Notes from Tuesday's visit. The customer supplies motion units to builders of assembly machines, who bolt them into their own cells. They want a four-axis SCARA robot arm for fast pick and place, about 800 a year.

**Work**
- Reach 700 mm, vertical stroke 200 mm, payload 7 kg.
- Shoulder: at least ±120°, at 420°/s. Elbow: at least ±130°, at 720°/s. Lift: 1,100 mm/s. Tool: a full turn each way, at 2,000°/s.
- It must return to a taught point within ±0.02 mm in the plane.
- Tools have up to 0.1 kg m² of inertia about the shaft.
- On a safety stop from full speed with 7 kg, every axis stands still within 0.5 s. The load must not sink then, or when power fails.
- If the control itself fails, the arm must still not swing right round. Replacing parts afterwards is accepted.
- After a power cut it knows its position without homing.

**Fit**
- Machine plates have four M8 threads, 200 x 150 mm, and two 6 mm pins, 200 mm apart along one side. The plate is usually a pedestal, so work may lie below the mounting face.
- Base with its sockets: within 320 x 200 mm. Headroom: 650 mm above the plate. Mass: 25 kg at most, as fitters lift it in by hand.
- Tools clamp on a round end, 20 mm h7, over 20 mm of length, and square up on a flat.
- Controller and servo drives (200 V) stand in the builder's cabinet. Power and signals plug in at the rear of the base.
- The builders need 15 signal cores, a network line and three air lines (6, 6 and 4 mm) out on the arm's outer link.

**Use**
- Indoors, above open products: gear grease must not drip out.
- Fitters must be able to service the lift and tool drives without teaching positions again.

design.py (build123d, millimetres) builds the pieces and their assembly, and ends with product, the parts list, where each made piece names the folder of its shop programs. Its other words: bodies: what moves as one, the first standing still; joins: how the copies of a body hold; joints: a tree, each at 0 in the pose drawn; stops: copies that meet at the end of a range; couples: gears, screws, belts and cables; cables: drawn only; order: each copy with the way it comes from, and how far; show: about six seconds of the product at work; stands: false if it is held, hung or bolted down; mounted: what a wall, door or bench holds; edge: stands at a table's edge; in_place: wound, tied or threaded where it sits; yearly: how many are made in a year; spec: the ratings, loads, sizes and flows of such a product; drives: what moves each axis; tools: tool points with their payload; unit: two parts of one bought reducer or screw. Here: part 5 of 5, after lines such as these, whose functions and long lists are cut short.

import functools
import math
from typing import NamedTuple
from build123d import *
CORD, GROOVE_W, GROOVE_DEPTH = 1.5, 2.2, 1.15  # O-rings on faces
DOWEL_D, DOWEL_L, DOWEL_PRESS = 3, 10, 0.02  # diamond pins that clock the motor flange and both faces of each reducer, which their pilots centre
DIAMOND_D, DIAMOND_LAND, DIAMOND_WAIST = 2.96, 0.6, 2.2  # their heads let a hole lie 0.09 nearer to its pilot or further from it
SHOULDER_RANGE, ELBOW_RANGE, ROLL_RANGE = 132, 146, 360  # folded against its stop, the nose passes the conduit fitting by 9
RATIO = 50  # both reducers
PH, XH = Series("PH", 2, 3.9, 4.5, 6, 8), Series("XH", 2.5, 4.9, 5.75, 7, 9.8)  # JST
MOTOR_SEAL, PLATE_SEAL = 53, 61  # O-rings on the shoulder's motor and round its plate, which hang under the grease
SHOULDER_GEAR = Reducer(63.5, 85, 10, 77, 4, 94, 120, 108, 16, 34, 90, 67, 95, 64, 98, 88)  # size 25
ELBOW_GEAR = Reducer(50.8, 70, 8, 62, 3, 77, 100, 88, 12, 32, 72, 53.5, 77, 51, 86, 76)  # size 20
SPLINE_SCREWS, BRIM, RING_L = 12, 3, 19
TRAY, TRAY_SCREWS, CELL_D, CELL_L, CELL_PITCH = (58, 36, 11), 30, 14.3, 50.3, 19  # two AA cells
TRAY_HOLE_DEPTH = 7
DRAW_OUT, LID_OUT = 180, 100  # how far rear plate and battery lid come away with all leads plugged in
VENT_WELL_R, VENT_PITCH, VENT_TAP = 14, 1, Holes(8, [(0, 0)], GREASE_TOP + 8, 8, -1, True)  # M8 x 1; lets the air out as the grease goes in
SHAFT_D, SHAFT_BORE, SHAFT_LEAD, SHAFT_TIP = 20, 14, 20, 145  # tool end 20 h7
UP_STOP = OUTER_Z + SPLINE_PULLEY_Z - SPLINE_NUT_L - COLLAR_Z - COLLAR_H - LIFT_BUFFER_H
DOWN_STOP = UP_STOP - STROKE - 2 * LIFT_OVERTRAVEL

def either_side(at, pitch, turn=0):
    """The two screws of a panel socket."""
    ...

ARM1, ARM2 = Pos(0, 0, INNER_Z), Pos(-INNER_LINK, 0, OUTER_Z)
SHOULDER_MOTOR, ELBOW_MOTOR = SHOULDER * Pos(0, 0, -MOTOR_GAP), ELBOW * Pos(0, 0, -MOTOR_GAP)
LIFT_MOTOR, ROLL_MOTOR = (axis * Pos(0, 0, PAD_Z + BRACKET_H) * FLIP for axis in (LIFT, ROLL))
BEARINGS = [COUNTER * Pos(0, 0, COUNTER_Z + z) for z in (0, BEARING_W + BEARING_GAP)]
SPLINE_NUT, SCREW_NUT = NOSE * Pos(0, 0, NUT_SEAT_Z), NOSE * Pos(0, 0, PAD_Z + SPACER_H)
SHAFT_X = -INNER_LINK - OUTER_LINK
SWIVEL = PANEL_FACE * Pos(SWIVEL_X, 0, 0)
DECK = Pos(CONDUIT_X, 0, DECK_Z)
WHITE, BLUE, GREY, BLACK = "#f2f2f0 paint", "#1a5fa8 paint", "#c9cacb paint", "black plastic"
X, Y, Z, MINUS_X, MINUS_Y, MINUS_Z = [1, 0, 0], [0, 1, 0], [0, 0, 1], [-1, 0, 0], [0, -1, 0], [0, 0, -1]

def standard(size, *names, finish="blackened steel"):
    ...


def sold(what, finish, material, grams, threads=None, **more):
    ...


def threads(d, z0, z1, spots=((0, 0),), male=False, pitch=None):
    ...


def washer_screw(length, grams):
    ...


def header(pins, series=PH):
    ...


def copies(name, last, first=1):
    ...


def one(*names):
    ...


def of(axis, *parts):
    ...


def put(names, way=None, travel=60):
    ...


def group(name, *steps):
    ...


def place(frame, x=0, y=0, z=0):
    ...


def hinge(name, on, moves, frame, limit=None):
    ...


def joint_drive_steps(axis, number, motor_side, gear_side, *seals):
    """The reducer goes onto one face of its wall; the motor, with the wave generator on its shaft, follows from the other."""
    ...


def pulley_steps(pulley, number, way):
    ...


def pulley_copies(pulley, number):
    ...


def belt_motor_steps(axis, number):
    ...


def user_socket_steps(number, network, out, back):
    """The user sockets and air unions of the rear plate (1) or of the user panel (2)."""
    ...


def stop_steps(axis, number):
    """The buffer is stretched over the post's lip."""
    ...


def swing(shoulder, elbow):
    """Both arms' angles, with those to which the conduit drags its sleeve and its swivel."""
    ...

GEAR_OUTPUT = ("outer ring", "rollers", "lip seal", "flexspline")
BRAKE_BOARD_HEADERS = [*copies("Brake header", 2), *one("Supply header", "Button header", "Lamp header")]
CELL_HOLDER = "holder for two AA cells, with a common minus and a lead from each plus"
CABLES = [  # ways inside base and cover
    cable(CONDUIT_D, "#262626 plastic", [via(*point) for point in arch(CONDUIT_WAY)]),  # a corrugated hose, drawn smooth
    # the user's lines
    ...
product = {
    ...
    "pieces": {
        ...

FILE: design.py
        "Battery tray": sold(CELL_HOLDER, BLACK, "PP", 9, threads(3, 0, -TRAY_HOLE_DEPTH, either_side((0, 0), TRAY_SCREWS))),
        "Cell contact": sold(CELL_HOLDER, "nickel", "spring steel", 1.5, flexible=True),
        "Cell": sold("CELL AA, lithium thionyl chloride 3.6 V, not rechargeable", "#7a4fa0 plastic", "steel", 18),
        "Earth terminal": sold("crimp ring terminal M4, 1.5 mm2", "tin", "copper", 0.8),
        "Encoder header": header(7),
        "Signal header": header(13),
        "Cell header": header(2),
        "Supply header": header(4),
        "Brake header": header(2),
        "Button header": header(3),
        "Lamp header": header(2, XH),
        "Cable tie": sold("cable tie 3.6 x 140, nylon, 180 N", "white plastic", "PA6", 0.5, flexible=True),
        "Grease seal": sold("bonded seal M6, 6.7 x 11 x 1, nitrile, 400 bar", "zinc steel", "steel", 0.35),  # ring and lip drawn as one
        "Vent plug": sold("taper screw plug DIN906 M8x1, steel, hexagon socket 4", "blackened steel", "steel", 2.5, threads(VENT_TAP.d, 0, -VENT_TAP.depth, male=True, pitch=VENT_PITCH)),
        **standard(f"ORING {MOTOR_SEAL}x{CORD}", "Motor O-ring", finish="black rubber"),
        **standard(f"ORING {PLATE_SEAL}x{CORD}", "Plate O-ring", finish="black rubber"),
        "Dowel": sold(f"diamond locating pin {DOWEL_D} x {DOWEL_L}, shank u6, head {DIAMOND_D}, hardened and ground", "steel", "steel", 0.43),
        # The cap screws of the drives are of class 12.9; those of the stops, which bend before they break, of 10.9
        # The screws of the drives, stops and collars go in with threadlocker and the vent plug with sealant, which are no pieces
        "Holder screw": washer_screw(16, 2.9),
        "Bracket screw": washer_screw(12, 2.5),
        "Lift motor screw": washer_screw(10, 2.3),
        "Roll motor screw": washer_screw(10, 2.3),
        **standard("CLINCH M3", "Clinch nut", "Carrier nut", finish="zinc steel"),
        **standard("STUD M4x12", "Earth stud", finish="zinc steel"),
        **standard("STUD M6x10", "Earth post", finish="zinc steel"),
        **standard("ISO7089 M6", "Post washer", finish="stainless steel"),
        **standard("ISO10511 M4", "Earth nut", finish="zinc steel"),
        **standard("DIN1587 M6", "Dome nut", finish="stainless steel"),
        **standard("STANDOFF M3x8", "Standoff", finish="zinc steel"),
        **standard("ISO4762 M3x8", "Pulley end screw"),
        **standard("ISO4762 M3x16", "Top collar screw"),
        **standard("ISO4762 M3x25", "Elbow spline screw"),
        **standard("ISO4762 M4x10", "Leg screw"),
        **standard("ISO4762 M4x12", "Spline nut screw"),
        **standard("ISO4762 M4x12", "Cover screw", finish="stainless steel"),
        **standard("ISO4762 M4x16", "Screw nut screw", "Spacer screw", "Collar screw", "Shoulder plate screw", "Elbow plate screw"),
        **standard("ISO4762 M4x25", "Shoulder spline screw"),
        **standard("ISO4762 M4x35", "Shoulder ring screw", "Elbow ring screw"),
        **standard("ISO4762 M5x16", "Flange screw", "Shoulder motor screw", "Elbow motor screw", "End screw"),
        **standard("ISO4762 M6x16", "Post screw", finish="zinc steel"),
        **standard("ISO4762 M10x20", "Elbow stop screw", finish="zinc steel"),
        **standard("ISO4762 M12x25", "Shoulder stop screw", finish="zinc steel"),
        **standard("ISO7380 M3x5", "Socket screw", "Battery lid screw", "Harness screw", finish="stainless steel"),
        **standard("ISO7380 M3x6", "Board screw", "Swivel screw", "Coupler screw", finish="stainless steel"),
        **standard("ISO7380 M3x8", "Nose screw", "Hatch screw", "Tray screw", "Carrier screw", "Panel screw", finish="stainless steel"),
        **standard("ISO7380 M3x12", "Bar screw", finish="stainless steel"),
        **standard("ISO7380 M4x8", "Earth screw", "Bottom screw", finish="stainless steel"),
        **standard("ISO7380 M4x10", "Rear screw", finish="stainless steel"),
        **standard("ISO7380 M4x10", "Lower pulley screw", "Upper pulley screw"),
        **standard("ISO7380 M6x8", "Grease plug", finish="stainless steel"),
        **standard("ISO10642 M3x8", "Cap screw", "Lid screw", "Conduit plate screw", finish="stainless steel"),
    },
    "bodies": {
        "base": ["Base-1"],
        "shoulder rotor": one("Shoulder rotor", "Shoulder wave generator", "Key", "End washer", "End screw"),
        "inner arm": [
            *one("Inner arm", "Shoulder cap", "Arm lid", "Grease seal", "Grease plug", "Vent plug", "Stop post", "Stop buffer", "Post screw"), *of("Shoulder", *GEAR_OUTPUT, "outer O-ring"), *of("Elbow", *GEAR_OUTPUT, "outer O-ring"),
            *copies("Shoulder ring screw", SHOULDER_GEAR.ring_screws), *copies("Elbow ring screw", ELBOW_GEAR.ring_screws), *copies("Cap screw", 4), *copies("Lid screw", 7), *copies("Elbow stop screw", 2),
            "Dowel-3", "Dowel-5",
        ],
        "outer arm": [
            *one("Outer arm", "Cover", "Nose cover", "Belt hatch", "Nut spacer", "Spline nut ring", "Screw nut ring", "Bearing holder", "Bearing spacer", "Circlip", "Lift belt", "Roll belt", "Spline belt"),
            *one("User panel", "Lamp", "Lamp nut", "Release button", "Button nut", "Swivel flange", "Brake board", "Harness bracket", "Earth post", "Post washer", "Dome nut", "Nose plug", "Tail strip", "Network socket"),
            *of("Elbow", "motor plate", "motor", "stator", "encoder", "circular spline", "inner ring", "inner O-ring"), *of("Lift", "motor", "stator", "brake", "encoder"), *of("Roll", "motor", "stator", "brake", "encoder"),
            *(f"{name}-2" for name in ("Stop post", "Stop buffer", "Post screw", "User socket", "Air union 4", "Earth terminal", "Earth screw", "Earth stud", "Earth nut")),
            *(copy for name in ("Elbow plate", "Elbow motor", "Lift motor", "Roll motor", "Spacer", "Holder", "Leg", "Swivel", "Cover", "Hatch") for copy in copies(f"{name} screw", 4)),
            *(copy for name in ("Standoff", "Board screw") for copy in copies(name, 8, 5)), *copies("Socket screw", 4, 3), *copies("Screw lock", 4, 3),
            *copies("Elbow spline screw", SPLINE_SCREWS), *copies("Spline nut screw", 6), *copies("Screw nut screw", 6), *copies("Bracket screw", 8), *copies("Nose screw", 3), *BRAKE_BOARD_HEADERS,
            *copies("Motor bracket", 2), *copies("Panel leg", 2), *copies("Bearing outer ring", 2), *copies("Air union 6", 4, 3), *copies("Union nut", 6, 4),
            *copies("Panel screw", 6), *copies("Clinch nut", 6), *copies("Harness screw", 2), *copies("Cable tie", 4, 3), *copies("Earth terminal", 5, 4), "Dowel-4",
        ],
        "elbow rotor": [*of("Elbow", "rotor", "wave generator"), "Key-2", "End washer-2", "End screw-2"],
        "spline nut": [*one("Spline nut", "Spline nut pulley"), *copies("Lower pulley screw", 4)],
        "shaft": [*one("Shaft", "Stop collar", "Collar screw", "Top collar", "Top collar screw", "Snap ring"), *copies("Lift buffer", 2)],
        "screw nut": [*one("Screw nut", "Screw nut pulley", "Thrust washer"), *copies("Upper pulley screw", 4)],
        "countershaft": ["Countershaft-1", *copies("Bearing inner ring", 2), *pulley_copies("Counter pinion", 3), *pulley_copies("Counter wheel", 4)],
        "lift rotor": ["Lift rotor-1", *pulley_copies("Lift pulley", 1)],
        "roll rotor": ["Roll rotor-1", *pulley_copies("Roll pulley", 2)],
        "swivel": ["Swivel elbow-1"],
        "sleeve": ["Conduit sleeve-1"],
    },

    "joins": [
        # Standoffs, clinch nuts and studs hold by the sheet that flows into their undercuts, not by an interference
        *([f"Standoff-{k}", "Board carrier-1" if k < 5 else "Harness bracket-1", "press"] for k in range(1, 9)),
        *([nut, piece, "press"] for nut, piece in zip(copies("Clinch nut", 6), 2 * copies("Panel leg", 2) + 2 * one("Tail strip"))),
        ["Earth stud-1", "Rear plate-1", "press"],
        *([stud, "User panel-1", "press"] for stud in ("Earth stud-2", "Earth post-1")),
        *([nut, "Board carrier-1", "press"] for nut in copies("Carrier nut", 10)),
        *([pin, piece, "press"] for pin, piece in zip(copies("Dowel", 5), one("Base", "Motor flange", "Inner arm", "Outer arm", "Inner arm"))),
        ["Nose plug-1", "Outer arm-1", "press"],
        *([f"Cable tie-{k}", "Board carrier-1" if k < 3 else "Harness bracket-1", "tie"] for k in range(1, 5)),
        *([ring, "Countershaft-1", "press"] for ring in copies("Bearing inner ring", 2)),
        *([collar, "Shaft-1", "clamp"] for collar in one("Stop collar", "Top collar")),
        ["Snap ring-1", "Shaft-1", "snap"],
        ["Lift buffer-1", "Stop collar-1", "glue"],
        ["Lift buffer-2", "Top collar-1", "glue"],
        ["Thrust washer-1", "Screw nut pulley-1", "glue"],
        ["Cell contact-1", "Battery tray-1", "press"],  # as the holder is sold
        *([cell, "Battery tray-1", "snap"] for cell in copies("Cell", 2)),
        *([part, "Encoder board-1", "solder"] for part in [*copies("Encoder header", 4), *copies("Cell header", 2), "Signal header-1"]),
        *([part, "Brake board-1", "solder"] for part in BRAKE_BOARD_HEADERS),
    ],
    "joints": [  # shoulder and elbow: the controller's ranges, short of their buffers; lift: from buffer to buffer, with the overtravel
        hinge("shoulder", "base", "inner arm", ARM1, SHOULDER_RANGE),
        hinge("elbow", "inner arm", "outer arm", ARM2, ELBOW_RANGE),
        hinge("roll", "outer arm", "spline nut", SPLINE_NUT, ROLL_RANGE),
        {"name": "lift", "type": "slide", "on": "spline nut", "moves": "shaft", "at": place(SPLINE_NUT), "axis": Z, "range": [DOWN_STOP, UP_STOP]},
        hinge("shoulder rotor", "base", "shoulder rotor", SHOULDER_MOTOR),
        hinge("elbow rotor", "outer arm", "elbow rotor", ELBOW_MOTOR),
        hinge("screw nut", "outer arm", "screw nut", SCREW_NUT),
        hinge("countershaft", "outer arm", "countershaft", BEARINGS[0]),
        hinge("lift rotor", "outer arm", "lift rotor", LIFT_MOTOR),
        hinge("roll rotor", "outer arm", "roll rotor", ROLL_MOTOR),
        hinge("swivel", "outer arm", "swivel", SWIVEL),
        hinge("sleeve", "base", "sleeve", DECK),
    ],
    "stops": [
        {"joint": "lift", "at": UP_STOP, "between": ["Lift buffer-1", "Spline nut-1"]},
        {"joint": "lift", "at": DOWN_STOP, "between": ["Lift buffer-2", "Thrust washer-1"]},
    ],
    "couples": [
        {"follows": "shoulder rotor", "drive": "shoulder", "ratio": -RATIO, "between": of("Shoulder", "wave generator", "flexspline"), "unit": True},
        {"follows": "elbow rotor", "drive": "elbow", "ratio": RATIO, "between": of("Elbow", "wave generator", "flexspline"), "unit": True},
        # The screw nut also turns one to one with the roll axis, or the shaft would rise a lead each turn; a couple has only one drive
        {"follows": "screw nut", "drive": "lift", "ratio": -360 / SHAFT_LEAD, "between": one("Screw nut", "Shaft"), "unit": True},
        {"follows": "lift rotor", "drive": "screw nut", "between": one("Lift pulley", "Screw nut pulley"), "belt": "Lift belt-1"},
        {"follows": "countershaft", "drive": "roll", "between": one("Counter pinion", "Spline nut pulley"), "belt": "Spline belt-1"},
        {"follows": "roll rotor", "drive": "countershaft", "between": one("Roll pulley", "Counter wheel"), "belt": "Roll belt-1"},
    ],
    "drives": [
        {"joint": "shoulder", "by": of("Shoulder", "stator", "rotor"), "rated": 47, "peak": 127, "speed": 420},  # 1.27 N m x 50 x 0.75; the peak is the reducer's
        {"joint": "elbow", "by": of("Elbow", "stator", "rotor"), "rated": 33, "peak": 73, "speed": 720},  # the reducer's ratings, under what the motor gives
        {"joint": "lift", "by": of("Lift", "stator", "rotor"), "rated": 170, "peak": 510, "speed": 1100, "brake": True, "with": "roll"},  # 0.48 N m x 1.35 x 0.85 on the 20 mm lead
        {"joint": "roll", "by": of("Roll", "stator", "rotor"), "rated": 3.4, "peak": 10, "speed": 2000, "brake": True},  # 0.32 N m x 12 x 0.9; unbraked, the load would spiral the shaft down
    ],
    "tools": [{"on": "Shaft-1", "at": [SHAFT_X, 0, SHAFT_TIP], "payload_kg": 7}],
    # Supply, from the controller's cabinet, which holds the drives and fuses, through the two round sockets:
    #   200 V three-phase, one servo drive for each motor, on the 12 pins of the power socket: shoulder and elbow 2.8 A (9 A peak) on 4 x 0.5 mm2, lift 1.4 A and roll 1.1 A (4.5 A peak) on 4 x 0.3 mm2;
    #     orange leads, by way of the shoulder coupler and the motor coupler
    #   24 V 0.7 A, on 4 pins of the signal socket: the brake relay's contact (lift and roll brake, 0.3 A each), the feed of the release button and the lamp output (15 mA);
    #     black lead by way of the signal coupler to the brake board, and two cores from there to each
    #   5 V 0.6 A and one RS-485 pair from each drive to its encoder, on 12 pins of the signal socket: green screened leads by way of the encoder board;
    #     each screen has a pin of its header, and the board joins them to the earthed carrier through its screws; a wire leads from the signal socket's screen pin to the earth bar
    #   3.6 V 0.3 mA from two lithium cells, through a resistor and a diode each on the encoder board, keeps the four encoders counting
    #   protective earth: one 1.5 mm2 wire from the power socket's leading pin to the earth bar; from there one each to base, rear plate and the stud under the user panel, and on to the outer arm,
    #     all on bare metal, and a core to each motor; the user's earth post carries none of it, and the inner arm holds nothing electric
    #   the controller slows each axis before the end of its range, and keeps the shaft out of the room for the plugs: behind the base, 60 to each side, below the deck
    #   user lines from rear plate to user panel: 15 cores for 30 V 1 A by way of the signal coupler, a network cable, and air tubes of 6, 4 and 6 mm for 6 bar
    "cables": CABLES,
    "order": [
        put("Base-1"), put("Earth terminal-1", Z, 170), put("Earth screw-1", Z, 170), put("Dowel-1", Z), put("Bottom plate-1", MINUS_Z), put(copies("Bottom screw", 4), MINUS_Z),
        # The shoulder's two leads are plugged into its motor on the bench; like the base's earth wire, they then hang out of the rear window
        group("shoulder drive", put("Motor flange-1"), *joint_drive_steps("Shoulder", 1, MINUS_Z, Z, put("Motor O-ring-1", MINUS_Z), put("Plate O-ring-1", Z))),
        put("@shoulder drive", Z, 140), put(copies("Flange screw", 8), Z), put(copies("Shoulder stop screw", 2), Z),
        group("inner arm", put("Inner arm-1"), put(["Shoulder outer O-ring-1", "Dowel-3"], MINUS_Z), put(["Elbow outer O-ring-1", "Dowel-5"], Z),
              put("Grease seal-1", MINUS_Y), put("Grease plug-1", MINUS_Y), put(copies("Elbow stop screw", 2), Z), *stop_steps("shoulder", 1)),
        put("@inner arm", Z), put(copies("Shoulder ring screw", SHOULDER_GEAR.ring_screws), Z), put("Vent plug-1", Z), put("Shoulder cap-1", Z), put(copies("Cap screw", 4), Z),
        group(
            "outer arm", put("Outer arm-1"), *stop_steps("elbow", 2), *joint_drive_steps("Elbow", 2, Z, MINUS_Z),
            put(one("Spline nut", "Spline nut ring"), Z, 110), put(copies("Spline nut screw", 6), Z), put("Spline nut pulley-1", Z), put(copies("Lower pulley screw", 4), Z), put("Spline belt-1", Z),
            group(
                "countershaft",
                group("spindle", put("Countershaft-1"), put(one("Bearing inner ring", "Bearing outer ring"), MINUS_Z), put("Bearing spacer-1", Z), put(["Bearing inner ring-2", "Bearing outer ring-2"], Z)),
                put("Bearing holder-1"), put("@spindle", Z, 90), put("Circlip-1", Z), *pulley_steps("Counter pinion", 3, MINUS_Z), *pulley_steps("Counter wheel", 4, Z),
            ),
            put("@countershaft", Z, 80), put(copies("Holder screw", 4), Z), put("Nut spacer-1", Z), put(copies("Spacer screw", 4), Z),
            put(one("Screw nut", "Screw nut ring", "Shaft"), Z, 180), put(copies("Screw nut screw", 6), Z), put("Screw nut pulley-1", Z, 220), put(copies("Upper pulley screw", 4), Z), put("Thrust washer-1", Z, 220),
            put("Lift belt-1", Z, 220), put("Roll belt-1", Z),
            belt_motor_steps("Lift", 1), put("@Lift drive", Z), belt_motor_steps("Roll", 2), put("@Roll drive", Z), put(copies("Bracket screw", 8), Z),
            put("Nose cover-1", MINUS_Z, 110), put(copies("Nose screw", 3), MINUS_Z), put("Belt hatch-1", MINUS_Z), put(copies("Hatch screw", 4), MINUS_Z),
            group("lower collar", put("Stop collar-1"), put("Lift buffer-1", Z)), put("@lower collar", MINUS_Z), put("Collar screw-1", MINUS_Y),
            # The top collar slides 5 past its place while the ring is sprung in; it is then pushed up over the ring and clamped
            group("top collar", put("Top collar-1"), put("Lift buffer-2", MINUS_Z)), put("@top collar", Z), put("Snap ring-1", Z), put("Top collar screw-1", MINUS_Y), put("Nose plug-1", MINUS_X),
            *(step for k in (1, 2) for step in (group(f"leg {k}", put(f"Panel leg-{k}"), put([f"Clinch nut-{k}", f"Clinch nut-{k + 2}"], MINUS_Z, 10)), put(f"@leg {k}", Z, 140))), put(copies("Leg screw", 4), Z),
        ),
        put("@outer arm", Z, 100), put(copies("Elbow ring screw", ELBOW_GEAR.ring_screws), MINUS_Z, 80),
        {"put": ["Arm lid-1"], "path": [[0, 0, -5], [-40, 0, 0], [0, 0, -80]]}, put(copies("Lid screw", 7), MINUS_Z),
        # The harness is drawn through conduit, swivel and fitting on the bench, tied to the panel, and only then gets its plugs
        group(
            "harness", put("User panel-1"), put("Earth stud-2", Z, 20), put("Earth post-1", MINUS_Z, 20), put("Post washer-1", Z), put("Dome nut-1", Z),
            put("Earth terminal-4", MINUS_Z), put("Earth terminal-5", MINUS_Z), put("Earth nut-2", MINUS_Z),
            *user_socket_steps(2, "Network socket", Z, MINUS_Z), put(one("Lamp", "Release button"), Z, 30), put(one("Lamp nut", "Button nut"), MINUS_Z, 30),
            group("brake board", put("Brake board-1"), put(BRAKE_BOARD_HEADERS, Y, 10)),
            group("board bracket", put("Harness bracket-1"), put(copies("Standoff", 8, 5), MINUS_Y, 20), put("@brake board", Y, 20), put(copies("Board screw", 8, 5), Y, 20)),
            put("@board bracket", MINUS_Z), put(copies("Harness screw", 2), MINUS_Z, 80), put(one("Swivel flange", "Swivel elbow"), Z), put(copies("Swivel screw", 4), Z),
            group("tail", put("Tail strip-1"), put(copies("Clinch nut", 6, 5), MINUS_Z, 10)), put("@tail", MINUS_Z), put(copies("Panel screw", 6, 5), Z, 12), {"put": copies("Cable tie", 4, 3), "in_place": "tied"},
        ),
        group("conduit foot", put("Conduit plate-1"), put(one("Conduit fitting", "Conduit sleeve"), Z), put("Conduit nut-1", MINUS_Z)),
        # With the cover still off, the arm's motors are plugged from the sides; the other plugs go down through the base's deck and out of its rear window
        put("@harness", Z, 170), put(copies("Panel screw", 4), Z), put("Earth terminal-2", Z, 180), put("Earth screw-2", Z, 180), put("@conduit foot", Z), put(copies("Conduit plate screw", 4), Z),
        group("encoder board", put("Encoder board-1"), put([*copies("Encoder header", 4), *copies("Cell header", 2), "Signal header-1"], MINUS_X, 10)),
        group(
            "carrier", put("Board carrier-1"), put(copies("Carrier nut", 2), MINUS_X, 10), put([*copies("Carrier nut", 10, 3), *copies("Standoff", 4)], X, 15),
            put(one("Motor coupler", "Signal coupler", "Shoulder coupler", "Earth bar"), MINUS_X, 30), put([*copies("Coupler screw", 6), *copies("Bar screw", 2)], MINUS_X, 20),
            put("@encoder board", MINUS_X, 20), put(copies("Board screw", 4), MINUS_X, 20), {"put": copies("Cable tie", 2), "in_place": "tied"},
        ),
        group("rear plate", put("Rear plate-1"), put("Earth stud-1", X, 20), put("Earth terminal-3", MINUS_X), put("Earth nut-1", MINUS_X), *user_socket_steps(1, "Network coupler", X, MINUS_X),
              put(one("Power socket", "Signal socket"), X, 30), put(copies("Socket nut", 2), MINUS_X, 30), put("@carrier", MINUS_X), put(copies("Carrier screw", 2), X)),
        # The rear plate is wired to its carrier on the bench. It stands behind the base while all leads are plugged in and the harness is tied, and then slides home
        put("@rear plate", X, DRAW_OUT), put(copies("Rear screw", 6), X),
        group("battery", put("Battery lid-1"), put(one("Battery tray", "Cell contact"), MINUS_X), put(copies("Tray screw", 2), X), put(copies("Cell", 2), MINUS_X, 20)),
        put("@battery", X, LID_OUT), put(copies("Battery lid screw", 2), X),
        put("Cover-1", Z, 260), put(copies("Cover screw", 4), Z, 260),
    ],
    "show": [
        {"move": {**swing(-45, 100), "roll": 60}, "seconds": 1.2},
        {"move": {"lift": -130}, "seconds": 0.6},
        {"move": {"lift": 0}, "seconds": 0.5},
        {"move": {**swing(60, -90), "roll": -300}, "seconds": 1.6},
        {"move": {"lift": -130}, "seconds": 0.6},
        {"move": {"lift": 0}, "seconds": 0.5},
        {"move": {**swing(0, 0), "roll": 0}, "seconds": 1.2},
    ],
    "stands": False,
    "mounted": ["Base-1"],
    "edge": [-1, 0, 120],
    "spec": {"grams": 20000, "size": [940, 176, 550]},
}
